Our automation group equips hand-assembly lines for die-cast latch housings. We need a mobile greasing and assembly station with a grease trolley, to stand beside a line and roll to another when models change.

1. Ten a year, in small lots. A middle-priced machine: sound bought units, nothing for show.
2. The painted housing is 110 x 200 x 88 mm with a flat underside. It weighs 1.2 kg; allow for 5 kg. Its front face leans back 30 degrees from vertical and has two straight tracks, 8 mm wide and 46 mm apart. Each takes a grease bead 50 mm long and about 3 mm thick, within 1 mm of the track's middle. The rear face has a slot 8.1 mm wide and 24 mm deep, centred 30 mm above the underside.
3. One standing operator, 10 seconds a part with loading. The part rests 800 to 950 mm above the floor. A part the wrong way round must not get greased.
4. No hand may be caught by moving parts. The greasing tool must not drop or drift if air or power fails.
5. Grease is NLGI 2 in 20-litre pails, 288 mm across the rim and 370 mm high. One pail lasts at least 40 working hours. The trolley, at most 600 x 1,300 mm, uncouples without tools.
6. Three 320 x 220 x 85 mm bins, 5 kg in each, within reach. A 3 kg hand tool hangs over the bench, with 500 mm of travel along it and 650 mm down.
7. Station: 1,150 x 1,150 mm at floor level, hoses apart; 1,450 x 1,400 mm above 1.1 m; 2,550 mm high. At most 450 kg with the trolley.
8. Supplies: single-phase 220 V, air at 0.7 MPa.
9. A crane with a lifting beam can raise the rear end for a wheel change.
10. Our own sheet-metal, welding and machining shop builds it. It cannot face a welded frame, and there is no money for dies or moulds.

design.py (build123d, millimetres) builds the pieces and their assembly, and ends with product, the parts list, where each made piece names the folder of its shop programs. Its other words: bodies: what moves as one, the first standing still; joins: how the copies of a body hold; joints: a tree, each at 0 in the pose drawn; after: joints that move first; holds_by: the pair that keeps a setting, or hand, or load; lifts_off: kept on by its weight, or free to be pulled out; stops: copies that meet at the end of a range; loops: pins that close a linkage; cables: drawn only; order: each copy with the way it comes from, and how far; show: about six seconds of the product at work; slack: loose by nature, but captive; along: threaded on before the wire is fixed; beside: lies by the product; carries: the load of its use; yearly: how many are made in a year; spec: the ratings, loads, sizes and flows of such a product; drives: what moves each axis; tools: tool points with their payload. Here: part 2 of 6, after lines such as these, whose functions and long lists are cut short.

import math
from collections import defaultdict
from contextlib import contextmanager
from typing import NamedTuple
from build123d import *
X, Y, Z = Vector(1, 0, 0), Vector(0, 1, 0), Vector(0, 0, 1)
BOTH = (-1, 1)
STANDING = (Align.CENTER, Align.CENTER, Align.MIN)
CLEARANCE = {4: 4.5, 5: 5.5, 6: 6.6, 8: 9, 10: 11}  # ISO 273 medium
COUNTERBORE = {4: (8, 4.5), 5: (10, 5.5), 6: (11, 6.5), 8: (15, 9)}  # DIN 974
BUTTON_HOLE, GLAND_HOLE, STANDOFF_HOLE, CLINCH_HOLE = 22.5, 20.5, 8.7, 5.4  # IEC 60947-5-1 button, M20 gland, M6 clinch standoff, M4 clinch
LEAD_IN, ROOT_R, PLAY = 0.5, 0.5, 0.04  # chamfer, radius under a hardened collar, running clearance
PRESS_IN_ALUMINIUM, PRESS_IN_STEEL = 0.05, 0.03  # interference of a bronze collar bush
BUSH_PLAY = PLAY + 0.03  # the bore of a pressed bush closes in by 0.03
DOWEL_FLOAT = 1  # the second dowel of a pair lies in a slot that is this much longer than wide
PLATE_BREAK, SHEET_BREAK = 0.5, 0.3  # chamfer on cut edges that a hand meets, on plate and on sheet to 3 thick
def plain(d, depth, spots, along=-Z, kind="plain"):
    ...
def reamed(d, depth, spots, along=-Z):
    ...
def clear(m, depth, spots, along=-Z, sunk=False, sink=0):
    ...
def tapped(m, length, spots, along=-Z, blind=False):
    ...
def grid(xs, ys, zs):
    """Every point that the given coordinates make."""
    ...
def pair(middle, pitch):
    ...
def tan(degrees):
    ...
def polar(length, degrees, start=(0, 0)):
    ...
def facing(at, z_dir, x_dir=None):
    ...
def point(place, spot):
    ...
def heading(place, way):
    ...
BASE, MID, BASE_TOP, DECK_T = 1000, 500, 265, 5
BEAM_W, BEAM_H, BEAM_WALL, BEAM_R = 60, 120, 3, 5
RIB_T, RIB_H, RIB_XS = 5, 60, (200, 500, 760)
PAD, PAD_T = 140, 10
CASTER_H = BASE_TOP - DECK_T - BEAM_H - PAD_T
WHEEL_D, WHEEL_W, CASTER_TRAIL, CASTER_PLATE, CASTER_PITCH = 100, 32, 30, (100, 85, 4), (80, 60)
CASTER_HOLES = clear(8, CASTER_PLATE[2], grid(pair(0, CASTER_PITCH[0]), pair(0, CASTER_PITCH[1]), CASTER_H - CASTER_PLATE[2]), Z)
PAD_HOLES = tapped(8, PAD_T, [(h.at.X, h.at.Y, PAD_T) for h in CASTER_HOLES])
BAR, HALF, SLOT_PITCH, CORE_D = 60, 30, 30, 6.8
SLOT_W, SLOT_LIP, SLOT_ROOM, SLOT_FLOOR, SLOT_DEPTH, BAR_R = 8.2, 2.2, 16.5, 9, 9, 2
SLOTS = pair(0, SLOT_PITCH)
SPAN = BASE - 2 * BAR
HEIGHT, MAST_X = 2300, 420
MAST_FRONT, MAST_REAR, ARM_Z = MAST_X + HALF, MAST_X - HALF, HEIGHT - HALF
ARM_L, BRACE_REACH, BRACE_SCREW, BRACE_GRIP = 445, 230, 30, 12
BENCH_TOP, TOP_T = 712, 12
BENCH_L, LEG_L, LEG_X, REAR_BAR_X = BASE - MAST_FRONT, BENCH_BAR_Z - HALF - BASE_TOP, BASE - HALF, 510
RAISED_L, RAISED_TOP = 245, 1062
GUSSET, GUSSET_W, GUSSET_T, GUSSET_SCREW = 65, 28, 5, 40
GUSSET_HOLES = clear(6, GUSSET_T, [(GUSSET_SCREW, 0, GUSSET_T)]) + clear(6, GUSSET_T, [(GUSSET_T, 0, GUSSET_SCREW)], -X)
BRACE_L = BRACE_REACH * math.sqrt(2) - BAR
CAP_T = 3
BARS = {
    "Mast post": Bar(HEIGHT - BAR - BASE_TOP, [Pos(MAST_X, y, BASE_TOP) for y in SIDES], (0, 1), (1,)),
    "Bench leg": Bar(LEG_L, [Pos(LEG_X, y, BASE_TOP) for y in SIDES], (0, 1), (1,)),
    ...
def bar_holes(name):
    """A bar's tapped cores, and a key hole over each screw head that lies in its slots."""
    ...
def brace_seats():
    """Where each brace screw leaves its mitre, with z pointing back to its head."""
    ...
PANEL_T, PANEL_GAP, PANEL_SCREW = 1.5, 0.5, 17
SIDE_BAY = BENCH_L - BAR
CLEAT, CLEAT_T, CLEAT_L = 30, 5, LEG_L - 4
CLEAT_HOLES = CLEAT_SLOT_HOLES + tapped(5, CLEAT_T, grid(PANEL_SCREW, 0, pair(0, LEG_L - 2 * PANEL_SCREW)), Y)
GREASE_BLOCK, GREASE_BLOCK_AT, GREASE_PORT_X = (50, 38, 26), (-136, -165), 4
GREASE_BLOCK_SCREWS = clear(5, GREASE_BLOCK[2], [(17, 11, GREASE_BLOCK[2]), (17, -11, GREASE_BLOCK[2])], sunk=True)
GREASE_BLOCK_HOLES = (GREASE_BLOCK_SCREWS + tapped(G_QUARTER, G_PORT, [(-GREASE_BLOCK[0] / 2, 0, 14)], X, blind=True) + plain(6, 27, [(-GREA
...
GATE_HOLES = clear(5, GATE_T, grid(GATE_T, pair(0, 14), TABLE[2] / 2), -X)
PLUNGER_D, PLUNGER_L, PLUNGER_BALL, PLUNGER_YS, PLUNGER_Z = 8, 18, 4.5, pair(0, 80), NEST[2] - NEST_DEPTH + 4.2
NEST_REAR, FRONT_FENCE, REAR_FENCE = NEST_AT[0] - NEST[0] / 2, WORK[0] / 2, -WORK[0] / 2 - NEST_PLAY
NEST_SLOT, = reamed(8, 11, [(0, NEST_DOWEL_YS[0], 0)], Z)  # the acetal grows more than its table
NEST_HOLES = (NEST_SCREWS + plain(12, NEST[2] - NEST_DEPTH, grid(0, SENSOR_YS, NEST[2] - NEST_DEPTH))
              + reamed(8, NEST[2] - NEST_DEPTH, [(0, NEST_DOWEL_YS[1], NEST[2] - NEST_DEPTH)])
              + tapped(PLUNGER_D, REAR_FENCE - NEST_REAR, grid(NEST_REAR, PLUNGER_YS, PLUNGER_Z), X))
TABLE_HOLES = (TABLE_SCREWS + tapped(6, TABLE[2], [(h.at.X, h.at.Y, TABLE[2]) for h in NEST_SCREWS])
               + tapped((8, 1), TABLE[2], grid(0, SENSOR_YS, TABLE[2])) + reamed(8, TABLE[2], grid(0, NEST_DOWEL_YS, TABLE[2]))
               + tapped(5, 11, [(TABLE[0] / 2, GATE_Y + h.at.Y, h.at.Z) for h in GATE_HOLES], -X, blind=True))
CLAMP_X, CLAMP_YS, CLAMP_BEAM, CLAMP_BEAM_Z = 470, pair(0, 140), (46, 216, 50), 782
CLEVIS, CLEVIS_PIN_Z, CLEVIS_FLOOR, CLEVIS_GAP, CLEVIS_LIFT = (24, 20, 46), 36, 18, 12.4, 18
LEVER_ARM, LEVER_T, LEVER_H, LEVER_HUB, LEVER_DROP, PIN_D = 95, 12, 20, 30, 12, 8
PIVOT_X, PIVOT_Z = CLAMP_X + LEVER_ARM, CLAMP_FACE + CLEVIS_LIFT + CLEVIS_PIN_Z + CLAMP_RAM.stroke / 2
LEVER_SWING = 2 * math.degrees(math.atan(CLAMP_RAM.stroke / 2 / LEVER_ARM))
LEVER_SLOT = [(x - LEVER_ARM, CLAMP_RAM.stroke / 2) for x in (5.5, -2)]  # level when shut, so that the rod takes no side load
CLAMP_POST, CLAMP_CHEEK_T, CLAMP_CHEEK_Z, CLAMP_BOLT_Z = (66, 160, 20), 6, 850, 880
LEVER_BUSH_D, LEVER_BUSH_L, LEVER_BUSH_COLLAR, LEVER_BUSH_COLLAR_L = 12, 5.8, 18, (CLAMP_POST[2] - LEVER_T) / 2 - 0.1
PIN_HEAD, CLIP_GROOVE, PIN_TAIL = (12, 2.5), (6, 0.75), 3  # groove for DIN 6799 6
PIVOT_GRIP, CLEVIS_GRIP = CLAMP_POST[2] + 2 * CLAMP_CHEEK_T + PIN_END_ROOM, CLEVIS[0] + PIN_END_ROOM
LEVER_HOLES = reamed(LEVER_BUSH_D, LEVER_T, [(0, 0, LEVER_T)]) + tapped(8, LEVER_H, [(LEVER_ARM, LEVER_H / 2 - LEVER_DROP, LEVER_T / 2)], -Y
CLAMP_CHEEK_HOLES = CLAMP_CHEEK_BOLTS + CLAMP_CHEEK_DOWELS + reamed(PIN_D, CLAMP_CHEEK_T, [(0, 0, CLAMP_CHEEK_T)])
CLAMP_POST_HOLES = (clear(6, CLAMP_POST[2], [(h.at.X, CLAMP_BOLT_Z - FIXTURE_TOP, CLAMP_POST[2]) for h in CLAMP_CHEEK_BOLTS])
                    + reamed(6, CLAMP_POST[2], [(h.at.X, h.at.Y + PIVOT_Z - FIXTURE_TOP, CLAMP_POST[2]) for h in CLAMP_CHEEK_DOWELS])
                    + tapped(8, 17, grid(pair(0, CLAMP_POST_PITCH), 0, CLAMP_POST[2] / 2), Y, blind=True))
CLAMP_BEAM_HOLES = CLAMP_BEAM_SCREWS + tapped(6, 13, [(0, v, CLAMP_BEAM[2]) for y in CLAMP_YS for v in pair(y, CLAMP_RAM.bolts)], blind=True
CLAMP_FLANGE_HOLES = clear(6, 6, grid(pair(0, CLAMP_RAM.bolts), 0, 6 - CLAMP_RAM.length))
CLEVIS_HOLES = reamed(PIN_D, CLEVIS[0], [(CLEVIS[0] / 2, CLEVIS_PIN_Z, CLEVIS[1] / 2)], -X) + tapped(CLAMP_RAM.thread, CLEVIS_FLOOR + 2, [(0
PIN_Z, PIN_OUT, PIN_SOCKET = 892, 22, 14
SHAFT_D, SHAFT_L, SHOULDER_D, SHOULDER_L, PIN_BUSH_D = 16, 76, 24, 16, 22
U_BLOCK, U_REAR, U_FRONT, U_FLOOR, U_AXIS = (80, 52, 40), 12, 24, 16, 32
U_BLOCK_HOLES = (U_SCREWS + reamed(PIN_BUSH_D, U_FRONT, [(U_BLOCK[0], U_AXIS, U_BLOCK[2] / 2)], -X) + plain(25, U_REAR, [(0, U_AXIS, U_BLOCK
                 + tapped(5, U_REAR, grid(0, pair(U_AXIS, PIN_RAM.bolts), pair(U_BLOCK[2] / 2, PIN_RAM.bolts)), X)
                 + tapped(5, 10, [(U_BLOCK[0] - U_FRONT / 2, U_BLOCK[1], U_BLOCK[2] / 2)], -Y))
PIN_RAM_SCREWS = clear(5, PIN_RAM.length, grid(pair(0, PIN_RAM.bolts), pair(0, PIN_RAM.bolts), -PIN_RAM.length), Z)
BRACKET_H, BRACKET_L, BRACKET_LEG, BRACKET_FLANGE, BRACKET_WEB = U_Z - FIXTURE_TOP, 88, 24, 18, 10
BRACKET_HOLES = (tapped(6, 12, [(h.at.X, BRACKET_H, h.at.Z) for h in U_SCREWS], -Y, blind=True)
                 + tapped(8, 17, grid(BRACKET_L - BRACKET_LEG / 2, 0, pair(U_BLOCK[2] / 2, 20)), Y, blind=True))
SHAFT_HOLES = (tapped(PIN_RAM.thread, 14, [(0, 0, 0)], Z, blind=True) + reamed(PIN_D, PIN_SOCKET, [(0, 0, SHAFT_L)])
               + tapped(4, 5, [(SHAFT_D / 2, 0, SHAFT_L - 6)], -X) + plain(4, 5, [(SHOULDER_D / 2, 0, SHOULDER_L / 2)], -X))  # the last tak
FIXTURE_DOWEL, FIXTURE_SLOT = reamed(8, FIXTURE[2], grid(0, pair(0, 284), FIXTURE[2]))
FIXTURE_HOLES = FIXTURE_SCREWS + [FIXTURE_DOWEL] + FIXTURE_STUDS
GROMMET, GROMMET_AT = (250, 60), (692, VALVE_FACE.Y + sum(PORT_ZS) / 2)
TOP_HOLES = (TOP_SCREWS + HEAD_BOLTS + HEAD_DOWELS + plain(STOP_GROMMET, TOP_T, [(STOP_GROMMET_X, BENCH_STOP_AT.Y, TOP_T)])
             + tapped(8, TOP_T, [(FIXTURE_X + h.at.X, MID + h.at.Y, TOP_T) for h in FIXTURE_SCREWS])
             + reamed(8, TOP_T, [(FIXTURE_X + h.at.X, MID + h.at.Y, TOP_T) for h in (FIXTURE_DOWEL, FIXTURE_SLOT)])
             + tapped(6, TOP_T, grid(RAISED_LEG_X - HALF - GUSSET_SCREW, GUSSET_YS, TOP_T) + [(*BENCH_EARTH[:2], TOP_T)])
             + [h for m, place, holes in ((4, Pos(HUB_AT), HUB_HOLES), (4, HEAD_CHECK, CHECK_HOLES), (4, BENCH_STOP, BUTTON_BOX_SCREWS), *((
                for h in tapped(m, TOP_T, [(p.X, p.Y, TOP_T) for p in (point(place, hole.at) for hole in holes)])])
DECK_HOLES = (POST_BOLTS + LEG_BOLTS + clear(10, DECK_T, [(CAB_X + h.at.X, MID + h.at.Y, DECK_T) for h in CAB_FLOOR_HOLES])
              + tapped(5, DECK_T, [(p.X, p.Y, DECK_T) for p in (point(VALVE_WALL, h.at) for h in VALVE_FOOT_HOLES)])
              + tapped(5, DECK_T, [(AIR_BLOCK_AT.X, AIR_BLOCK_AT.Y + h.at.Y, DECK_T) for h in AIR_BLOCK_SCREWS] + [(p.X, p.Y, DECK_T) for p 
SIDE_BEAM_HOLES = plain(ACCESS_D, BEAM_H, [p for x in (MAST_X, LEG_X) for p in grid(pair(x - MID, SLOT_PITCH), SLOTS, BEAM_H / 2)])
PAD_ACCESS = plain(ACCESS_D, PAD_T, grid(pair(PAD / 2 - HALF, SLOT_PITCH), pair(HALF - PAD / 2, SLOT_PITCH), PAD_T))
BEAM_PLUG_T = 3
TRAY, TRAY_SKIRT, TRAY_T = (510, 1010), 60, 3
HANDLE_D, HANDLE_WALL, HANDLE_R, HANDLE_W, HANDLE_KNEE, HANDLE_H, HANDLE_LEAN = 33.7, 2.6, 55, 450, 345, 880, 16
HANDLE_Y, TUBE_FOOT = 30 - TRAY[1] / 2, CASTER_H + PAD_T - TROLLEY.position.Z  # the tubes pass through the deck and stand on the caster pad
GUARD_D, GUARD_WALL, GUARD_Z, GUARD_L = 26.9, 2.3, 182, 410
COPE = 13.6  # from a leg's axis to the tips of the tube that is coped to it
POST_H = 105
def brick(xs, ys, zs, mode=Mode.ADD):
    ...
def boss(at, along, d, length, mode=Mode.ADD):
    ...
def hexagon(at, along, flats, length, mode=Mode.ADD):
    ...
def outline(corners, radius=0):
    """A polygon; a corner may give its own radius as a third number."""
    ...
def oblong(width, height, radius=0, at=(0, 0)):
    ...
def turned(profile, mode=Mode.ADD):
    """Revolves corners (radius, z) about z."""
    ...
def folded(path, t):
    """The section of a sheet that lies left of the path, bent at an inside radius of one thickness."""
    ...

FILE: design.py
def tray(width, length, depth, t):
    """A sheet on z = 0 with four edges folded up, and open corners."""
    relief = 2 * t + 0.5
    extrude(oblong(width - 2 * relief, length - 2 * relief), t)
    for plane, across, along in ((Plane.XZ, width, length), (Plane.YZ, length, width)):
        extrude(plane * folded([(-across / 2, depth), (-across / 2, 0), (across / 2, 0), (across / 2, depth)], t), along / 2 - relief, both=True)


def drill(holes):
    for h in holes:
        if h.kind == "tapped":
            boss(h.at, h.along, h.d, h.thread, Mode.SUBTRACT)
        if h.depth > h.thread:
            boss(h.at, h.along, round(h.d - h.pitch, 1), h.depth, Mode.SUBTRACT)
        if h.seat[0]:
            boss(h.at, h.along, *h.seat, Mode.SUBTRACT)
        if h.sink:
            with Locations(facing(h.at, h.along)):
                Cone(h.sink / 2, h.d / 2, (h.sink - h.d) / 2, align=STANDING, mode=Mode.SUBTRACT)


def dowel_slot(hole, way):
    """The mouth of a slot in place of a dowel's hole: it holds the dowel sideways, and leaves it free along the way to the other dowel."""
    with BuildSketch(Plane(hole.at, x_dir=way, z_dir=-hole.along)) as mouth:
        SlotCenterToCenter(DOWEL_FLOAT, hole.d + PLAY)
    return mouth.sketch


def mill_dowel_slot(piece, hole, way):
    extrude(dowel_slot(hole, way), -hole.depth, mode=Mode.SUBTRACT)
    chamfer(piece.edges(Select.LAST).group_by(Axis(hole.at, hole.along))[0], LEAD_IN)


def rims(piece, side, level=None):
    """The outlines of the faces that look to one side: the outermost, or those at a level."""
    faces = piece.faces().filter_by(GeomType.PLANE).filter_by(lambda face: face.normal_at().dot(side) > 0.999)
    level = max(face.center().dot(side) for face in faces) if level is None else level
    return [face.outer_wire() for face in faces if abs(face.center().dot(side) - level) < 0.01]


def break_edges(piece, size, sides=(Z, -Z)):
    """Chamfers the rims on these sides; a size of 0 leaves them as the laser cuts them."""
    if size:
        chamfer([edge for side in sides for rim in rims(piece, side) for edge in rim.edges()], size)


# ================================================================ Base
def make_base_deck(edge=PLATE_BREAK):
    with BuildPart() as deck:
        extrude(oblong(BASE, BASE, 2, (MID, MID)), DECK_T)
        break_edges(deck, edge)
        drill(DECK_HOLES)
    return deck.part


def base_beam(length, holes=()):
    with BuildPart() as beam:
        with BuildSketch(Plane.YZ):
            RectangleRounded(BEAM_W, BEAM_H, BEAM_R)
            RectangleRounded(BEAM_W - 2 * BEAM_WALL, BEAM_H - 2 * BEAM_WALL, BEAM_R - BEAM_WALL, mode=Mode.SUBTRACT)
        extrude(amount=length / 2, both=True)
        drill(holes)
    return beam.part


SIDE_BEAM_L, VENT_HOLE = BASE - 2 * BEAM_PLUG_T, plain(6, BEAM_WALL, [(0, 0, -BEAM_H / 2)], Z)


def make_base_side_beam():
    return base_beam(SIDE_BEAM_L, SIDE_BEAM_HOLES)


def make_base_end_beam():
    return base_beam(BASE - 2 * BEAM_W, VENT_HOLE)


def make_beam_end_plate():
    with BuildPart() as plate:
        extrude(oblong(BEAM_W, BEAM_H, 1), BEAM_PLUG_T)
    return plate.part


def make_base_rib():
    with BuildPart() as rib:
        Box(BASE - 2 * BEAM_W, RIB_T, RIB_H)
    return rib.part


def make_caster_pad():
    with BuildPart() as pad:
        extrude(oblong(PAD, PAD, 2), PAD_T)
        drill(PAD_HOLES)
    return pad.part


def make_front_caster_pad():
    with BuildPart() as pad:
        add(make_caster_pad())
        drill(PAD_ACCESS)
    return pad.part


# ================================================================ Frame
def profile_section():
    """Two T-slots in each face, four screw cores and a cross-shaped void."""
    lip, floor, shoulder = HALF - SLOT_LIP, HALF - SLOT_DEPTH, HALF - SLOT_DEPTH + (SLOT_ROOM - SLOT_FLOOR) / 2
    flank = [(SLOT_W / 2, HALF), (SLOT_W / 2, lip), (SLOT_ROOM / 2, lip), (SLOT_ROOM / 2, shoulder), (SLOT_FLOOR / 2, floor)]
    side = [(HALF, HALF, BAR_R)] + [(middle + s * x, y) for middle in SLOTS[::-1] for s in (1, -1) for x, y in flank[::s]]
    arm = [(SLOT_DEPTH, SLOT_DEPTH), (SLOT_DEPTH, floor - 1.5), (4.5, shoulder - 0.75), (4.5, lip)]
    arm += [(-x, y) for x, y in arm[:0:-1]]
    all_round = lambda corners: [(c * x - s * y, s * x + c * y, *r) for c, s in ((1, 0), (0, 1), (-1, 0), (0, -1)) for x, y, *r in corners]
    with BuildSketch() as section:
        add(outline(all_round(side)))
        add(outline(all_round(arm)), mode=Mode.SUBTRACT)
        with GridLocations(SLOT_PITCH, SLOT_PITCH, 2, 2):
            Circle(CORE_D / 2, mode=Mode.SUBTRACT)
    return section.sketch


def profile_bar(name):
    with BuildPart() as bar:
        extrude(profile_section(), BARS[name].length)
        drill(bar_holes(name))
    return bar.part


def make_mast_post():
    return profile_bar("Mast post")


def make_bench_leg():
    return profile_bar("Bench leg")


def make_bench_side_bar():
    return profile_bar("Bench side bar")


def make_cross_bar():
    return profile_bar("Cross bar")


def make_raised_leg():
    return profile_bar("Raised leg")


def make_raised_bar():
    return profile_bar("Raised bar")


def make_top_arm():
    return profile_bar("Top arm")


def make_shelf_arm():
    return profile_bar("Shelf arm")


def make_shelf_prop():
    return profile_bar("Shelf prop")


def make_brace():
    with BuildPart() as brace:
        extrude(profile_section(), BRACE_L / 2 + BAR, both=True)
        for s in BOTH:
            split(bisect_by=Plane((0, 0, s * BRACE_L / 2), z_dir=(1, 0, -s)))
        for seat in brace_seats():
            boss(seat.position, heading(seat, Z), CLEARANCE[6], BRACE_GRIP, Mode.SUBTRACT)
            boss(point(seat, Z * BRACE_GRIP), heading(seat, Z), COUNTERBORE[6][0], BRACE_SCREW, Mode.SUBTRACT)
    return brace.part


# ================================================================ Bench
def make_top_plate(edge=PLATE_BREAK):
    with BuildPart() as plate:
        extrude(oblong(BENCH_L, BASE, 2, (MAST_FRONT + BENCH_L / 2, MID)), TOP_T)
        break_edges(plate, edge)
        extrude(oblong(*GROMMET, 14, GROMMET_AT), TOP_T, mode=Mode.SUBTRACT)
        drill(TOP_HOLES)
    return plate.part


def bench_panel(bay, edge, holes=()):
    with BuildPart() as panel:
        extrude(oblong(bay - 2 * PANEL_GAP, LEG_L - 2 * PANEL_GAP, 2), PANEL_T)
        break_edges(panel, edge)
        drill([*panel_screws(bay), *holes])
    return panel.part


def make_near_panel(edge=SHEET_BREAK):
    x, y = GREASE_BLOCK_AT
    return bench_panel(SIDE_BAY, edge, plain(24, PANEL_T, [(x + GREASE_PORT_X, y, PANEL_T)]) + clear(5, PANEL_T, [(x + h.at.X, y + h.at.Y, PANEL_T) for h in GREASE_BLOCK_SCREWS]))


def make_far_panel(edge=SHEET_BREAK):
    return bench_panel(SIDE_BAY, edge)


def make_front_panel(edge=SHEET_BREAK):
    return bench_panel(SPAN, edge)


def make_panel_cleat():
    with BuildPart() as cleat:
        extrude(outline([(0, 0), (CLEAT, 0), (CLEAT, CLEAT_T), (CLEAT_T, CLEAT_T), (CLEAT_T, CLEAT), (0, CLEAT)]), CLEAT_L / 2, both=True)
        drill(CLEAT_HOLES)
    return cleat.part


def make_palm_bracket(edge=SHEET_BREAK):
    t = PALM_BRACKET_T
    with BuildPart() as bracket:
        extrude(folded([(-t, PALM_INSET + BUTTON_BOX[0] / 2), (-t, 0), (PALM_FLANGE, 0)], t), BUTTON_BOX[1] / 2, both=True)
        break_edges(bracket, edge, [Z, -Z, X, Y])
        drill(PALM_BRACKET_HOLES)
    return bracket.part


def make_sloping_plate(edge=SHEET_BREAK):
    top = polar(SLOPE_L, 180 - SLOPE)
    with BuildPart() as plate:
        extrude(folded([polar(SLOPE_LIP, 90 - SLOPE, top), top, (0, 0), polar(SLOPE_LIP, 90 - SLOPE)], SLOPE_T), SPAN)
        break_edges(plate, edge, [Z, -Z, SLOPE_UP])
    return plate.part


def make_slope_side(edge=SHEET_BREAK):
    tip_x, tip_z = SLOPE_TIP
    on_slope = lambda x: (x, tip_z + (tip_x - x) * tan(SLOPE))
    low, high, peak = RAISED_TOP + 1, RAISED_TOP + SLOPE_STRIP, on_slope(MAST_X - 12)
    with BuildPart() as side:
        extrude(outline([(SLOPE_REAR, low, 2), (580, low, 2), (580, low - 28, 2), (640, low - 28, 2), (640, low, 2), (tip_x - 4, low), on_slope(tip_x - 4),
                         (tip_x - (high - tip_z) / tan(SLOPE), high), (MAST_FRONT, high, 2), on_slope(MAST_FRONT), peak, (SLOPE_REAR, peak[1], 2)]), SLOPE_SIDE_T)
        break_edges(side, edge)
        drill(SLOPE_SIDE_HOLES)
    return side.part


def make_bin_shelf(edge=SHEET_BREAK):
    ends = pair(SHELF_L / 2, SHELF_L + 4 * SHELF_T + 1)
    across = Plane(polar(SHELF_TAB_AT, BIN_TILT, SHELF_FRONT), x_dir=Z, z_dir=polar(-1, BIN_TILT))
    with BuildPart() as tabs:
        extrude(across * folded([(ends[0], SHELF_LIP), (ends[0], 0), (ends[1], 0), (ends[1], SHELF_LIP)], SHELF_T), SHELF_TAB / 2, both=True)
        break_edges(tabs, edge, [SHELF_UP])
    with BuildPart() as shelf:
        extrude(folded([polar(SHELF_LIP, 90 + BIN_TILT, SHELF_FRONT), SHELF_FRONT, (BAR, BAR * tan(BIN_TILT)), (BAR, -BAR)], SHELF_T), SHELF_L)
        break_edges(shelf, edge, [Z, -Z, SHELF_UP, -Y])
        add(tabs.part)
        drill(SHELF_HOLES)
    return shelf.part


# ================================================================ Cabinet and operator box
def wrap(depth, width, height, flange, t, holes, edge):
    """Back and sides in one sheet, open toward -x, with a return flange on each side."""
    y = width / 2
    with BuildPart() as shell:
        extrude(folded([(0, flange - y), (0, -y), (depth, -y), (depth, y), (0, y), (0, y - flange)], t), height)
        break_edges(shell, edge)
        drill(holes)
    return shell.part


def wrap_end(depth, width, flange, t, holes):
    """Closes a wrap; its lip completes the frame round the opening."""
    with BuildPart() as end:
        extrude(oblong(depth - 3 * t - 1, width - 2 * t, t + 0.2, ((depth + t + 1) / 2, 0)), t)
        extrude(Plane.XZ * folded([(0, flange), (0, 0), (flange, 0)], t), width / 2 - flange - 0.3, both=True)
        drill(holes)
    return end.part


def make_cabinet_shell(edge=SHEET_BREAK):
    return wrap(CAB_D, CAB_W, CAB_H, CAB_FLANGE, CAB_T, CAB_HOLES, edge)


def make_cabinet_floor():
    return wrap_end(CAB_D, CAB_W, CAB_FLANGE, CAB_T, CAB_FLOOR_HOLES)


def make_cabinet_roof():
    return wrap_end(CAB_D, CAB_W, CAB_FLANGE, CAB_T, plain(BOSS_SPIGOT + 0.4, CAB_T, EYE_SPOTS, Z))


def make_cabinet_door():
    # The corners are welded shut and dressed; they are drawn as folded
    with BuildPart() as door:
        tray(DOOR_W, DOOR_H, DOOR_D, DOOR_T)
        with BuildSketch(), Locations((LOCK_Y, LOCK_Z - DOOR_LIFT - DOOR_H / 2)):
            Circle(LOCK_HOLE / 2)
            Rectangle(LOCK_HOLE_FLATS, LOCK_HOLE + 2, mode=Mode.INTERSECT)
        extrude(amount=DOOR_T, mode=Mode.SUBTRACT)
    return door.part


BOSS_PROFILE = [(BOSS_D / 2, 0), (BOSS_D / 2, BOSS_H), (BOSS_SPIGOT / 2, BOSS_H), (BOSS_SPIGOT / 2, 27), (BOSS_SPIGOT / 2 - 1, 28)]
BOSS_HOLES = tapped(16, 28, [(0, 0, 28)])


def round_piece(profile, holes=()):
    """A turned piece: its outside from the lower end to the upper one, and its holes."""
    with BuildPart() as piece:
        turned([(0, profile[0][1]), *profile, (0, profile[-1][1])])
        drill(holes)
    return piece.part


def make_eye_boss():
    return round_piece(BOSS_PROFILE, BOSS_HOLES)


def make_eye_plate():
    with BuildPart() as plate:
        extrude(oblong(*EYE_PLATE[:2], 2), EYE_PLATE[2])
        drill(plain(BOSS_SPIGOT + 0.4, EYE_PLATE[2], [(0, 0, 0)], Z))
    return plate.part


def make_floor_plate():
    return slab(FLOOR_PLATE, FLOOR_PLATE_HOLES, 2)


def make_lock_cam():
    with BuildPart() as cam:
        with BuildSketch():
            add(oblong(CAM_L + CAM_W / 2, CAM_W, 5, (CAM_L / 2 - CAM_W / 4, 0)))
            Rectangle(CAM_SQUARE + 0.2, CAM_SQUARE + 0.2, mode=Mode.SUBTRACT)
        extrude(amount=CAM_T)
        for s in BOTH:  # ramps that draw the door into its seal
            split(bisect_by=Plane((0, s * CAM_W / 2, CAM_EDGE), z_dir=(0, -s * tan(CAM_RAMP), -1)))
        split(bisect_by=Plane((CAM_L, 0, CAM_TIP), z_dir=(-tan(CAM_TIP_RAMP), 0, -1)))
    return cam.part


def make_mounting_plate():
    with BuildPart() as plate:
        extrude(oblong(MOUNT_W, MOUNT_H, 5), -MOUNT_T)
        drill(MOUNT_SCREWS + MOUNT_CLINCH + plain(6, MOUNT_T, [MOUNT_STUD]))
    return plate.part


def make_earth_bar():
    with BuildPart() as bar:
        Box(*EARTH_BAR)
        drill(EARTH_BAR_HOLES)
    return bar.part


def make_box_shell(edge=SHEET_BREAK):
    return wrap(BOX_D, BOX_W, BOX_H, BOX_FLANGE, BOX_T, BOX_HOLES, edge)


def make_box_floor():
    return wrap_end(BOX_D, BOX_W, BOX_FLANGE, BOX_T, plain(GLAND_HOLE, BOX_T, [BOX_GLAND], Z))


def make_box_roof():
    return wrap_end(BOX_D, BOX_W, BOX_FLANGE, BOX_T, ())


def make_box_front(edge=SHEET_BREAK):
    with BuildPart() as front:
        extrude(oblong(BOX_W, BOX_H, 3), BOX_T)
        break_edges(front, edge)
        drill(BOX_FRONT_SCREWS + plain(BUTTON_HOLE, BOX_T, [*BOX_BUTTONS, STOP_BUTTON]))
    return front.part


def make_box_plate(edge=SHEET_BREAK):
    length = BOX_X + BOX_D - MAST_REAR
    with BuildPart() as plate:
        extrude(oblong(length, BOX_H, 2, (MAST_REAR + length / 2, BOX_Z + BOX_H / 2)), BOX_PLATE_T)
        break_edges(plate, edge)
        drill(BOX_PLATE_SLOT_HOLES + BOX_PLATE_SCREWS)
    return plate.part


# ================================================================ Tool rail
def make_tool_rail(edge=SHEET_BREAK):
    """One of two angles that make a trough with a slot; the cross bar closes it above."""
    with BuildPart() as rail:
        extrude(folded([(RAIL_SLOT / 2, 0), (RAIL_W / 2, 0), (RAIL_W / 2, RAIL_H)], RAIL_WALL), RAIL_L / 2, both=True)
        break_edges(rail, edge, [Y, -X])
        drill(RAIL_WINDOW)
    return rail.part


def hanger(hand):
    """End plate of the rail, with its top flange folded outward."""
    top, front, bend = HANGER_H - 2, HANGER_FOOT / 2, 3 * HANGER_T
    path = [(0, -2), (0, top), (hand * HANGER_FLANGE, top)]
    with BuildPart() as plate:
        extrude(Plane.YZ.offset(front - HANGER_HEAD) * folded(path[::-hand], HANGER_T), HANGER_HEAD)
        extrude(Plane.XZ * outline([(-front, -2), (front - HANGER_HEAD, top - bend), (front - HANGER_HEAD, -2)]), HANGER_T, both=True, mode=Mode.SUBTRACT)
        drill(hanger_holes(hand))
    return plate.part


def make_near_hanger():
    return hanger(-1)


def make_far_hanger():
    return hanger(1)


def slab(sizes, holes, radius=1):
    """A milled block, centred on z and standing on z = 0."""
    with BuildPart() as block:
        extrude(oblong(*sizes[:2], radius), sizes[2])
        drill(holes)
    return block.part


def make_carriage():
    return slab(CARRIAGE, CARRIAGE_HOLES)


# ================================================================ Air and grease
def make_air_pipe():
    end = [(PIPE_D / 2 - PIPE_WALL, 0), *PIPE_END]
    with BuildPart() as pipe:
        turned(end + [(r, PIPE_L - z) for r, z in end[::-1]])
    return pipe.part


def make_pipe_plate(edge=PLATE_BREAK):
    length, height, t = PIPE_PLATE
    with BuildPart() as plate:
        extrude(outline([(0, -height / 2, 2), (0, height / 2, 2), (-length, height / 2, 8), (-length, -height / 2, 8)]), t)
        break_edges(plate, edge)
        drill(PIPE_PLATE_SLOT_HOLES + U_BOLT_HOLES)
    return plate.part


def make_air_block():
    return slab(AIR_BLOCK, AIR_BLOCK_HOLES, 6)


def make_grease_block():
    return slab(GREASE_BLOCK, GREASE_BLOCK_HOLES)


def make_valve_plate():
    length, height, t = VALVE_PLATE
    with BuildPart() as plate:
        extrude(Plane.XZ * folded([(height, 0), (0, 0), (0, -VALVE_FOOT)], t), -length)
        drill(VALVE_FOOT_HOLES + [h for holes in VALVE_WALL_HOLES.values() for h in holes])
    return plate.part


# ================================================================ Fixture
def make_fixture_plate():
    with BuildPart() as plate:
        extrude(oblong(*FIXTURE[:2], 6), FIXTURE[2])
        drill(FIXTURE_HOLES)
        mill_dowel_slot(plate, FIXTURE_SLOT, Y)
    return plate.part


def pillar_profile(length):
    r = PILLAR_D / 2
    return [(r - LEAD_IN, 0), (r, LEAD_IN), (r, length - LEAD_IN), (r - LEAD_IN, length)]


def pillar_holes(length):
    return tapped(8, 17, [(0, 0, length)], blind=True) + tapped(8, 17, [(0, 0, 0)], Z, blind=True)


BEAM_PILLAR_L, NEST_PILLAR_L = CLAMP_BEAM_Z - FIXTURE_TOP, TABLE_Z - FIXTURE_TOP


def make_beam_pillar():
    return round_piece(pillar_profile(BEAM_PILLAR_L), pillar_holes(BEAM_PILLAR_L))


def make_nest_pillar():
    return round_piece(pillar_profile(NEST_PILLAR_L), pillar_holes(NEST_PILLAR_L))


def make_nest_table():
    return slab(TABLE, TABLE_HOLES, 4)


def nest_pocket():
    y, flared = (WORK[1] + NEST_PLAY) / 2, REAR_FENCE - BAY_FLARE
    end = [(SENSOR_BAY[0] / 2, y, 2), (SENSOR_BAY[0] / 2, y + SENSOR_BAY[1])]
    bay = [(REAR_FENCE, y), (REAR_FENCE, FLARE_YS[1]), (flared, FLARE_YS[0]), (flared, BAY_END), (FRONT_FENCE, BAY_END), (FRONT_FENCE, y)]
    return outline(end + [(-u, *rest) for u, *rest in end[::-1]] + bay, 9)


def make_nest():
    with BuildPart() as nest:
        extrude(oblong(*NEST[:2], 4, NEST_AT), NEST[2])
        extrude(Plane.XY.offset(NEST[2]) * nest_pocket(), -NEST_DEPTH, mode=Mode.SUBTRACT)
        chamfer(nest.faces().sort_by(Axis.Z)[-1].inner_wires()[0].edges(), NEST_LEAD_IN)
        drill(NEST_HOLES)
        mill_dowel_slot(nest, NEST_SLOT, Y)
    return nest.part


def make_nest_gate(edge=SHEET_BREAK):
    with BuildPart() as gate:
        extrude(Plane.XZ * folded([polar(GATE_L, 90 + TILT, (0, GATE_KNEE)), (0, GATE_KNEE), (0, -2)], GATE_T), GATE_W / 2, both=True)
        break_edges(gate, edge, [Y, -Y, -Z, heading(HEAD, Z)])
        drill(GATE_HOLES)
    return gate.part


def make_clamp_beam():
    return slab(CLAMP_BEAM, CLAMP_BEAM_HOLES)


def upright(sizes, holes):
    """A milled block that stands on its edge y = 0."""
    with BuildPart() as block:
        extrude(oblong(*sizes[:2], 1, (0, sizes[1] / 2)), sizes[2])
        drill(holes)
    return block.part


def make_clamp_post():
    return upright(CLAMP_POST, CLAMP_POST_HOLES)


def make_clamp_cheek(edge=PLATE_BREAK):
    half = [(CLAMP_POST[0] / 2, CLAMP_CHEEK_Z - PIVOT_Z, 2), (52, -78, 10), (16, -34, 10), (16, 16, 15)]
    with BuildPart() as cheek:
        extrude(outline(half + [(-x, y, r) for x, y, r in half[::-1]]), CLAMP_CHEEK_T)
        break_edges(cheek, edge)
        drill(CLAMP_CHEEK_HOLES)
    return cheek.part


def lever_slot():
    with BuildSketch() as slot:
        SlotCenterPoint((Vector(LEVER_SLOT[0]) + Vector(LEVER_SLOT[1])) / 2, LEVER_SLOT[1], PIN_D + 0.1)
    return slot.sketch

def make_clamp_lever():
    """Drawn shut: the nose lies level, and the tail rises by half of the swing."""
    tail, way = polar(LEVER_ARM + 14, 180 - LEVER_SWING / 2), 90 - LEVER_SWING / 2
    low, high = pair(-LEVER_DROP, LEVER_H)
    with BuildPart() as lever:
        extrude(outline([(*polar(-LEVER_H / 2, way, tail), 9), (0, -LEVER_HUB / 2, 30), (LEVER_ARM - 25, low, 30), (LEVER_ARM + 11, low, 3), (LEVER_ARM + 11, high, 3),
                         (LEVER_ARM - 25, high, 30), (0, LEVER_HUB / 2 + 2, 30), (*polar(LEVER_H / 2, way, tail), 9)]), LEVER_T)
        extrude(lever_slot(), LEVER_T, mode=Mode.SUBTRACT)
        drill(LEVER_HOLES)
    return lever.part


def make_clevis():
    width, thick, height = CLEVIS
    half = [(width / 2, 0, 1), (width / 2, height, 1), (CLEVIS_GAP / 2, height, 1), (CLEVIS_GAP / 2, CLEVIS_FLOOR, 4.5)]
    with BuildPart() as clevis:
        extrude(outline(half + [(-x, y, r) for x, y, r in half[::-1]]), thick)
        drill(CLEVIS_HOLES)
    return clevis.part


def collar_profile(collar, collar_l, d, length, *root):
    """A collar on z = 0, and above it a shank with a lead-in; a hardened one has a radius at its root."""
    return [(collar / 2, 0), (collar / 2, collar_l), (d / 2, collar_l, *root), (d / 2, collar_l + length - LEAD_IN), (d / 2 - LEAD_IN, collar_l + length)]


LEVER_BUSH_PROFILE = collar_profile(LEVER_BUSH_COLLAR, LEVER_BUSH_COLLAR_L, LEVER_BUSH_D + PRESS_IN_STEEL, LEVER_BUSH_L)
GUIDE_BUSH_PROFILE = collar_profile(BUSH_COLLAR, BUSH_COLLAR_L, BUSH_D + PRESS_IN_ALUMINIUM, BUSH_L)
PIN_BUSH_PROFILE = collar_profile(0, 0, PIN_BUSH_D - PLAY, U_FRONT)[2:]
SHAFT_PROFILE = collar_profile(SHOULDER_D, SHOULDER_L, SHAFT_D - PLAY, SHAFT_L - SHOULDER_L, ROOT_R)
LOCATOR_PROFILE = [((PIN_D - PLAY) / 2 - LEAD_IN, 0), ((PIN_D - PLAY) / 2, LEAD_IN), ((PIN_D - PLAY) / 2, PIN_SOCKET + PIN_OUT - 6), (2, PIN_SOCKET + PIN_OUT)]
ROD_PROFILE = [((ROD_D - BUSH_PLAY) / 2 - LEAD_IN, 0), ((ROD_D - BUSH_PLAY) / 2, LEAD_IN), ((ROD_D - BUSH_PLAY) / 2, ROD_L - LEAD_IN), ((ROD_D - BUSH_PLAY) / 2 - LEAD_IN, ROD_L)]


def bush_bore(profile, d):
    return reamed(d, profile[-1][1], [(0, 0, profile[-1][1])])


def make_lever_bush():
    return round_piece(LEVER_BUSH_PROFILE, bush_bore(LEVER_BUSH_PROFILE, PIN_D))


def pin_profile(grip):
    return collar_profile(*PIN_HEAD, PIN_D - BUSH_PLAY, grip + CLIP_GROOVE[1] + PIN_TAIL, ROOT_R)


def headed_pin(grip):
    with BuildPart() as pin:
        add(round_piece(pin_profile(grip)))
        with BuildSketch(Plane.XY.offset(PIN_HEAD[1] + grip)):
            Circle(PIN_D)
            Circle(CLIP_GROOVE[0] / 2, mode=Mode.SUBTRACT)
        extrude(amount=CLIP_GROOVE[1], mode=Mode.SUBTRACT)
    return pin.part


def make_pivot_pin():
    return headed_pin(PIVOT_GRIP)


def make_clevis_pin():
    return headed_pin(CLEVIS_GRIP)


def bracket_recess():
    """What is milled away beside the gusset web."""
    x, y = BRACKET_L - BRACKET_LEG, BRACKET_H - BRACKET_FLANGE
    return outline([(x, y, 11), (-24, y, 11), (-24, y - 30, 11), (x - 30, -24, 11), (x, -24, 11)])


def make_pin_bracket():
    x, y = BRACKET_L - BRACKET_LEG, BRACKET_H - BRACKET_FLANGE
    with BuildPart() as bracket:
        extrude(outline([(x, 0), (BRACKET_L, 0, 1), (BRACKET_L, BRACKET_H, 1), (0, BRACKET_H, 1), (0, y)]), U_BLOCK[2])
        extrude(Plane.XY.offset(BRACKET_WEB) * bracket_recess(), U_BLOCK[2], mode=Mode.SUBTRACT)
        drill(BRACKET_HOLES)
    return bracket.part


def make_u_block():
    length, height, width = U_BLOCK
    with BuildPart() as block:
        extrude(outline([(0, 0), (length, 0), (length, height), (length - U_FRONT, height), (length - U_FRONT, U_FLOOR), (U_REAR, U_FLOOR), (U_REAR, height), (0, height)]), width)
        drill(U_BLOCK_HOLES)
    return block.part


def make_pin_bush():
    return round_piece(PIN_BUSH_PROFILE, bush_bore(PIN_BUSH_PROFILE, SHAFT_D))


def make_guide_shaft():
    return round_piece(SHAFT_PROFILE, SHAFT_HOLES)


def make_locating_pin():
    return round_piece(LOCATOR_PROFILE)


# ================================================================ Tilted head
def make_head_block():
    length, width, height = HEAD_BLOCK
    (x0, x1), (rear, front) = pair(0, length), pair(ARCH_X, ARCH[0])
    arch = [(rear, 0), (rear, ARCH[1], 6.5), (front, ARCH[1], 6.5), (front, 0)]
    with BuildPart() as block:
        extrude(outline([(x0, 0), *arch, (x1, 0), (x1, height), (x0, height)], 1), width)
        drill(HEAD_BLOCK_HOLES)
    return block.part


def make_head_cheek():
    with BuildPart() as cheek:
        extrude(outline([(*corner, 4.5 if k in (3, 7) else 1) for k, corner in enumerate(CHEEK_OUTLINE)]), CHEEK_T)
        drill(CHEEK_HOLES)
    return cheek.part


def make_head_guard(edge=SHEET_BREAK):
    top = GUARD[1] + 1
    half = [(GUARD[0] / 2, 1), (GUARD[0] / 2, top), (GUARD_RELIEF[0] / 2, top), (GUARD_RELIEF[0] / 2, top - GUARD_RELIEF[1])]
    with BuildPart() as guard:
        extrude(outline(half + [(-x, y) for x, y in half[::-1]], 5), GUARD[2])
        break_edges(guard, edge)
        drill(GUARD_HOLES)
    return guard.part


def make_guide_plate():
    half = [(FOOT_END, SLIDE_W / 2, 4), (GUIDE_EARS[0] - 10, SLIDE_W / 2, 8), (GUIDE_EARS[0], GUIDE_W / 2, 1), (GUIDE_EARS[1], GUIDE_W / 2, 1)]
    with BuildPart() as plate:
        extrude(outline(half + [(x, -y, r) for x, y, r in half[::-1]]), SLIDE_T)
        drill(GUIDE_PLATE_HOLES)
        for slot in EAR_SLOTS:
            mill_dowel_slot(plate, slot, X)
    return plate.part


def make_guide_bush():
    return round_piece(GUIDE_BUSH_PROFILE, bush_bore(GUIDE_BUSH_PROFILE, ROD_D))


def make_guide_rod():
    return round_piece(ROD_PROFILE, ROD_HOLES)


def make_yoke():
    return slab(YOKE, YOKE_HOLES, 3)


def make_head_foot():
    with BuildPart() as foot:
        with BuildSketch():
            add(oblong(SLIDE_T - FOOT_END, SLIDE_W, 2, ((SLIDE_T + FOOT_END) / 2, 0)))
            SlotCenterPoint((FOOT_END, 0), (HEAD_RAM_X, 0), HEAD_COUPLING[1] + 1, mode=Mode.SUBTRACT)
        extrude(amount=FOOT_T)
        drill(FOOT_HOLES)
    return foot.part


def make_head_plate():
    return upright((SLIDE_W, HEAD_PLATE_H, SLIDE_T), HEAD_PLATE_HOLES)


def make_nozzle_carrier():
    low, high = pair(NOZZLE_ROD_Z, 24)
    half = [(53, low, 3), (53, high, 3), (36, high + 17, 8), (36, CARRIER_TOP, 3)]
    with BuildPart() as carrier:
        with BuildSketch():
            add(outline(half + [(-x, y, r) for x, y, r in half[::-1]]))
            SlotCenterPoint((0, low), (0, NOZZLE_Z), NOZZLE_COUPLING[1] + 1, mode=Mode.SUBTRACT)
        extrude(amount=CARRIER_T)
        drill(CARRIER_HOLES)
    return carrier.part


def coupling_length(sizes, plate):
    return sizes[2] + plate + COUPLING_FLOAT + COUPLING_FLANGE


def coupling_holes(ram):
    return tapped(ram.thread, ram.thread_l - 2, [(0, 0, 0)], Z, blind=True)


def coupling(sizes, plate, ram):
    """Floating joint: a hexagon on the piston rod, whose neck lies in the slide's open slot."""
    flats, neck, hub = sizes
    with BuildPart() as piece:
        hexagon((0, 0, 0), Z, flats, coupling_length(sizes, plate))
        with BuildSketch(Plane.XY.offset(hub)):
            Circle(flats)
            Circle(neck / 2, mode=Mode.SUBTRACT)
        extrude(amount=plate + COUPLING_FLOAT, mode=Mode.SUBTRACT)
        drill(coupling_holes(ram))
    return piece.part


def make_head_coupling():
    return coupling(HEAD_COUPLING, FOOT_T, HEAD_RAM)


def make_nozzle_coupling():
    return coupling(NOZZLE_COUPLING, CARRIER_T, NOZZLE_RAM)


# ================================================================ Trolley
HANDLE_SPOTS, POST_SPOTS = grid(pair(0, HANDLE_W), HANDLE_Y, 0), grid(pair(0, HANDLE_W), -HANDLE_Y, 0)
HANDLE_PATH = [(s * HANDLE_W / 2, y, z) for s in (1, -1) for y, z in [(0, TUBE_FOOT), (0, HANDLE_KNEE), (-(HANDLE_H - HANDLE_KNEE) * tan(HANDLE_LEAN), HANDLE_H)][::s]]
GUARD_PATH = [(s * HANDLE_W / 2, y, 0) for s in (1, -1) for y in (COPE, GUARD_L)[::s]]
COPES = plain(HANDLE_D, GUARD_D + 2, grid(pair(0, HANDLE_W), 0, GUARD_D / 2 + 1))


def make_trolley_deck(edge=SHEET_BREAK):
    with BuildPart() as deck:
        tray(*TRAY, TRAY_SKIRT, TRAY_T)
        if edge:
            lips = [e for rim in rims(deck, Z) for e in rim.edges()]
            corners = [e for side in (X, -X, Y, -Y) for rim in rims(deck, side) for e in rim.edges().filter_by(Axis.Z)]
            chamfer(lips + corners, edge)
        drill(plain(HANDLE_D + 0.3, TRAY_T, HANDLE_SPOTS + POST_SPOTS, Z))
    return deck.part


def bent_tube(corners, d, wall, holes=()):
    with BuildPart() as tube:
        with BuildLine() as path:
            FilletPolyline(*corners, radius=HANDLE_R)
        with BuildSketch(Plane(corners[0], z_dir=Vector(corners[1]) - Vector(corners[0]))):
            Circle(d / 2)
            Circle(d / 2 - wall, mode=Mode.SUBTRACT)
        sweep(path=path.wire())
        drill(holes)
    return tube.part


def make_trolley_handle():
    return bent_tube(HANDLE_PATH, HANDLE_D, HANDLE_WALL)


def make_drum_guard():
    return bent_tube(GUARD_PATH, GUARD_D, GUARD_WALL, COPES)


def make_handle_bar():
    with BuildPart() as bar:
        with BuildSketch(Plane.YZ):
            Circle(GUARD_D / 2)
            Circle(GUARD_D / 2 - GUARD_WALL, mode=Mode.SUBTRACT)
        extrude(amount=HANDLE_W / 2 - COPE, both=True)
        drill(COPES)
    return bar.part


def make_corner_post():
    with BuildPart() as post:
        with BuildSketch():
            Circle(HANDLE_D / 2)
            Circle(HANDLE_D / 2 - HANDLE_WALL, mode=Mode.SUBTRACT)
        extrude(amount=POST_H - TUBE_FOOT)
    return post.part


# ================================================================ Standard parts
HEADS = {"ISO4762": {4: (7, 4, 3), 5: (8.5, 5, 4), 6: (10, 6, 5), 8: (13, 8, 6)},  # diameter, height, key
         "ISO7380": {4: (7.6, 2.2, 2.5), 5: (9.5, 2.75, 3), 6: (10.5, 3.3, 4), 8: (14, 4.4, 5)},
         "ISO4017": {6: (10, 4, 0), 8: (13, 5.3, 0), 10: (16, 6.4, 0)},
         "ISO10642": {6: (13.44, 0, 4)}, "ISO4026": {4: (4, 0, 2), 5: (5, 0, 2.5)}}


def make_screw(standard, m, length):
    across, high, key = HEADS[standard][m]
    head = {"ISO4762": [(m / 2, 0), (across / 2, 0), (across / 2, 0.9 * high), (0.45 * across, high), (0, high)],
            "ISO7380": [(m / 2, 0), (across / 2, 0), (across / 2, 0.15 * high), (0.45 * across, 0.4 * high), (0.22 * across, high), (0, high)],
            "ISO10642": [(m / 2, (m - across) / 2), (across / 2, 0), (0, 0)]}.get(standard, [(m / 2, 0), (0, 0)])
    with BuildPart() as screw:
        turned([(0, -length), (m / 2 - 0.5, -length), (m / 2, 0.5 - length), *head])
        if key:
            hexagon((0, 0, high), -Z, key, 0.55 * (high or 0.7 * m), Mode.SUBTRACT)
        else:
            hexagon((0, 0, 0), Z, across, high)
    return screw.part


def make_nut(m, flats, high):
    with BuildPart() as nut:
        hexagon((0, 0, 0), Z, flats, high)
        boss((0, 0, 0), Z, m, high, Mode.SUBTRACT)
    return nut.part


def make_ring(bore, d, high):
    with BuildPart() as ring:
        turned([(bore / 2, 0), (d / 2, 0), (d / 2, high), (bore / 2, high)])
    return ring.part


def make_dowel(d, length):
    return round_piece([(0.4 * d, 0), (d / 2, d / 10), (d / 2, length - d / 10), (0.4 * d, length)])


def make_e_clip():
    with BuildPart() as clip:
        add(make_ring(CLIP_GROOVE[0], 12, 0.7))
        brick((0, 7), (-2.6, 2.6), (0, 1), Mode.SUBTRACT)
    return clip.part


def make_slot_nut():
    """Hammer nut: it drops into the slot, and a quarter turn brings its wings under the lips."""
    with BuildPart() as nut:
        turned([(3, -0.6), (3.85, -0.6), (3.85, -SLOT_LIP), (7.75, -SLOT_LIP), (7.75, -5.3), (6, -7), (3, -7)])
        brick((-8, 8), (-3.9, 3.9), (-8, 0), Mode.INTERSECT)
    return nut.part


def make_clinch_nut():
    with BuildPart() as nut:
        turned([(2, -0.9), (CLINCH_HOLE / 2, -0.9), (CLINCH_HOLE / 2, 0), (4, 0), (4, 2), (2, 2)])
    return nut.part


def make_gusset():
    with BuildPart() as gusset:
        extrude(Plane.XZ * outline([(0, 0), (GUSSET, 0), (GUSSET, GUSSET_T), (GUSSET_T, GUSSET), (0, GUSSET)]), GUSSET_W / 2, both=True)
        brick((GUSSET_T, GUSSET), pair(0, GUSSET_W - 6), (GUSSET_T, GUSSET), Mode.SUBTRACT)
        drill(GUSSET_HOLES)
    return gusset.part


def make_end_cap():
    with BuildPart() as cap:
        extrude(oblong(BAR, BAR, BAR_R), CAP_T)
        for spot in grid(SLOTS, SLOTS, 0):
            boss(spot, -Z, CORE_D + 0.2, 8)
    return cap.part


def make_tube_plug():
    """Its three thin lamellae bend back in the tube."""
    r = HANDLE_D / 2
    ribs = [(r - HANDLE_WALL + out, z + rise) for z in (-14, -10, -6) for out, rise in ((-1, 0), (0.2, 0.4), (0.2, 1), (-1, 1))]
    with BuildPart() as plug:
        turned([(0, 0), (r - HANDLE_WALL - 2, 0), (r - HANDLE_WALL - 2, -14), *ribs, (r - HANDLE_WALL - 1, 0), (r, 0), (r - 1, 1.5), (0, 1.5)])
    return plug.part


def make_lifting_eye():
    with BuildPart() as eye:  # DIN 580 M16
        turned([(0, -27), (8, -27), (8, 0), (17.5, 0), (17.5, 6), (11, 12), (0, 12)])
        with Locations(facing((0, 0, 31.5), Y)):
            Torus(24.5, 6.8)
    return eye.part


# ================================================================ Casters
def make_caster_plate():
    under = CASTER_H - CASTER_PLATE[2]
    with BuildPart() as plate:
        extrude(Plane.XY.offset(under) * oblong(*CASTER_PLATE[:2], 8), CASTER_PLATE[2])
        turned([(0, under), (33, under), (30, under - 8), (6, under - 8), (6, under - 18), (14, under - 18), (14, under - 22), (0, under - 22)])
        drill(CASTER_HOLES)
    return plate.part


def make_caster_fork():
    crown, axle, inside = CASTER_H - CASTER_PLATE[2] - 8, WHEEL_D / 2, WHEEL_W / 2 + 3
    leg = outline([(-24, crown - 2), (CASTER_TRAIL - 14, axle - 13, 10), (CASTER_TRAIL + 15, axle - 13, 10), (24, crown - 2)])
    with BuildPart() as fork:
        turned([(6.05, crown), (32, crown), (34, crown - 4), (34, crown - 9.9), (6.05, crown - 9.9)])
        for s in BOTH:
            extrude(Plane.XZ.offset(s * inside) * leg, s * 3)
            hexagon((CASTER_TRAIL, s * (inside + 3), axle), Y * s, 17, 7)
        boss((CASTER_TRAIL, -inside, axle), Y, 12, 2 * inside)
        extrude(Plane.XZ * folded([(27, crown - 6), (27, crown - 17), (60, crown - 17), (84, crown - 30)], 2.5), 14, both=True)  # brake pedal
    return fork.part


def make_caster_wheel():
    r, w = WHEEL_D / 2, WHEEL_W / 2
    half = [(6.05, w + 2.8), (14, w + 2.8), (16, 7), (r - 16, 7), (r - 14, w), (r, w, 7)]
    with BuildPart() as wheel:
        turned(half + [(x, -z, *rest) for x, z, *rest in half[::-1]])
    return wheel.part


# ================================================================ Cylinders and their fittings
def ram_ports(ram):
    """Front and rear port, on the side +y."""
    return tapped(5, 3.5, grid(0, max(ram.side / 2, 13), (-PORT_IN, PORT_IN - ram.length + 6 * (ram is CLAMP_RAM))), -Y)


def switch_y(ram):
    return -max(ram.side / 2 - 1.5, ram.bore / 2 + 5)


def ram_floor(ram):
    return END_WALL - ram.length + 12 * (ram is CLAMP_RAM)


def hollow_ram(ram):
    """Bore, rod guide, ports, and the round groove that holds the switches."""
    boss((0, 0, ram_floor(ram)), Z, ram.bore, PISTON_L + ram.stroke, Mode.SUBTRACT)
    boss((0, 0, ram_floor(ram)), Z, ram.rod + PLAY, 2 * ram.length, Mode.SUBTRACT)
    boss((0, switch_y(ram), 0), -Z, 4, ram.length, Mode.SUBTRACT)
    drill(ram_ports(ram))
    for port, end in zip(ram_ports(ram), (ram_floor(ram) + PISTON_L + ram.stroke - 1, ram_floor(ram) + 1)):
        way = Vector(0, (ram.bore + ram.rod) / 4, end) - (port.at - Y * 3)
        boss(port.at - Y * 3, way, 1.5, way.length, Mode.SUBTRACT)


def piston_rod(ram):
    """Piston with its seal and magnet grooves, rod and threaded end."""
    z, r = ram_floor(ram), (ram.bore - PLAY) / 2
    grooves = [corner for g in (2, 7) for corner in ((r, z + g), (r - 1.5, z + g), (r - 1.5, z + g + 3), (r, z + g + 3))]
    step = [(ram.rod / 2, ram.reach), (ram.thread[0] / 2, ram.reach)] if ram.rod > ram.thread[0] else []
    return round_piece([(r, z), *grooves, (r, z + PISTON_L), (ram.rod / 2, z + PISTON_L), *step, (ram.thread[0] / 2, ram.reach + ram.thread_l)])


def compact_cylinder(ram, holes):
    with BuildPart() as body:
        extrude(oblong(ram.side, ram.side, 4), -ram.length)
        hollow_ram(ram)
        drill(holes)
    return body.part


HEAD_RAM_HOLES = tapped(6, 11, grid(pair(0, HEAD_RAM.bolts), pair(0, HEAD_RAM.bolts), 0))


def make_pin_cylinder():
    return compact_cylinder(PIN_RAM, PIN_RAM_SCREWS)


def make_head_cylinder():
    return compact_cylinder(HEAD_RAM, HEAD_RAM_HOLES)


def make_clamp_cylinder():
    ram = CLAMP_RAM
    with BuildPart() as body:
        extrude(oblong(ram.side, ram.side, 3), -22)
        extrude(Plane.XY.offset(-ram.length) * oblong(ram.side, ram.side, 3), 20)
        extrude(Plane.XY.offset(-ram.length) * oblong(ram.bolts + 14, ram.side, 3), 6)
        boss((0, 0, 0), -Z, ram.bore + 4, ram.length)
        boss((0, 0, 0), Z, 20, 6)
        for spot in grid(pair(0, 29), pair(0, 29), 0):
            boss(spot, -Z, 5, ram.length)
            hexagon(spot, Z, 8, 4)
        brick((-4, 4), (-ram.side / 2, -14), (-ram.length, 0))
        hollow_ram(ram)
        drill(CLAMP_FLANGE_HOLES)
    return body.part


def make_nozzle_cylinder():
    ram = NOZZLE_RAM
    with BuildPart() as body:
        turned([(0, -ram.length), (ram.side / 2, -ram.length), (ram.side / 2, 0), (8, 0), (8, 17), (0, 17)])
        for port in ram_ports(ram):
            boss(port.at, -Y, 10, 8)
        brick((-3.5, 3.5), (switch_y(ram) - 1.5, -9), (-ram.length, 0))
        hollow_ram(ram)
    return body.part


def make_pin_piston():
    return piston_rod(PIN_RAM)


def make_clamp_piston():
    return piston_rod(CLAMP_RAM)


def make_head_piston():
    return piston_rod(HEAD_RAM)


def make_nozzle_piston():
    return piston_rod(NOZZLE_RAM)


def make_cylinder_switch():
    with BuildPart() as switch:
        Cylinder(2, 18)
        brick((-1.1, 1.1), (-3.5, 0), (-9, 9))
    return switch.part


ELBOW_MOUTH, TUBE_SOCKET = Vector(18, 0, 9), 6.1


def elbow(height):
    """M5 banjo with a push-in socket for 6 mm tube."""
    with BuildPart() as fitting:
        turned([(0, -3), (2.5, -3), (2.5, 0), (5.2, 0), (5.2, 15), (3, 15), (3, height), (0, height)])
        boss(ELBOW_MOUTH, -X, 10, ELBOW_MOUTH.X)
        boss(ELBOW_MOUTH, -X, TUBE_SOCKET, 10, Mode.SUBTRACT)
        boss(ELBOW_MOUTH, -X, 2, ELBOW_MOUTH.X, Mode.SUBTRACT)
        boss((0, 0, -3), Z, 2.5, 14, Mode.SUBTRACT)
    return fitting.part


def make_flow_control():
    return elbow(25)


def make_pilot_check_valve():
    """Two lines with a push-in socket at each end. Each line's pressure opens the other's check, and the button opens both."""
    with BuildPart() as valve:
        extrude(oblong(*CHECK[:2], 2), CHECK[2])
        hexagon((0, 0, CHECK[2]), Z, 15, 3)
        boss((0, 0, CHECK[2]), Z, 11, 9)
        for x in CHECK_XS:
            for s in BOTH:
                boss((x, s * CHECK[1] / 2, CHECK_Z), Y * -s, TUBE_SOCKET, 14, Mode.SUBTRACT)
            boss((x, -CHECK[1] / 2, CHECK_Z), Y, 3, CHECK[1], Mode.SUBTRACT)
        drill(CHECK_HOLES)
    return valve.part


def make_elbow_fitting():
    return elbow(16)


def make_grease_elbow():
    """M5 banjo whose union nut drives a cutting ring into the tube."""
    with BuildPart() as fitting:
        turned([(0, -3.5), (2.5, -3.5), (2.5, 0), (5.5, 0), (5.5, 14), (0, 14)])
        hexagon((0, 0, 14), Z, 9, 3)
        boss(ELBOW_MOUTH, -X, 9, ELBOW_MOUTH.X)
        hexagon(ELBOW_MOUTH, -X, 12, 9)
        boss(ELBOW_MOUTH, -X, TUBE_SOCKET, 11, Mode.SUBTRACT)
        boss(ELBOW_MOUTH, -X, 2, ELBOW_MOUTH.X, Mode.SUBTRACT)
        boss((0, 0, -3.5), Z, 2.5, 14.5, Mode.SUBTRACT)
    return fitting.part


ABSORBER_L = 50


def make_shock_absorber():
    return round_piece([(3, 0), (3, 3), (4, 3), (4, ABSORBER_L)])


def make_part_sensor():
    return round_piece([(3, -54), (3, -48), (4, -48), (4, 0)])


def make_ball_plunger():
    """Its face lies flush with the fence."""
    with BuildPart() as plunger:
        boss((0, 0, 0), -Z, PLUNGER_D, PLUNGER_L)
        boss((0, 0, 0), -Z, PLUNGER_BALL, PLUNGER_BALL, Mode.SUBTRACT)
        hexagon((0, 0, -PLUNGER_L), Z, 4, 3, Mode.SUBTRACT)
    return plunger.part


def make_plunger_ball():
    """The part pushes it in against its spring by half of its travel."""
    with BuildPart() as ball:
        with Locations((0, 0, NEST_PLAY - PLUNGER_BALL / 2)):
            Sphere(PLUNGER_BALL / 2)
    return ball.part


def make_clamp_spindle():
    with BuildPart() as spindle:
        hexagon((0, 0, 0), Z, 13, 5)
        boss((0, 0, 0), Z, 8, 68)
    return spindle.part


PAD_H = 10


def make_clamp_pad():
    return round_piece([(8, -PAD_H), (10, 0)])
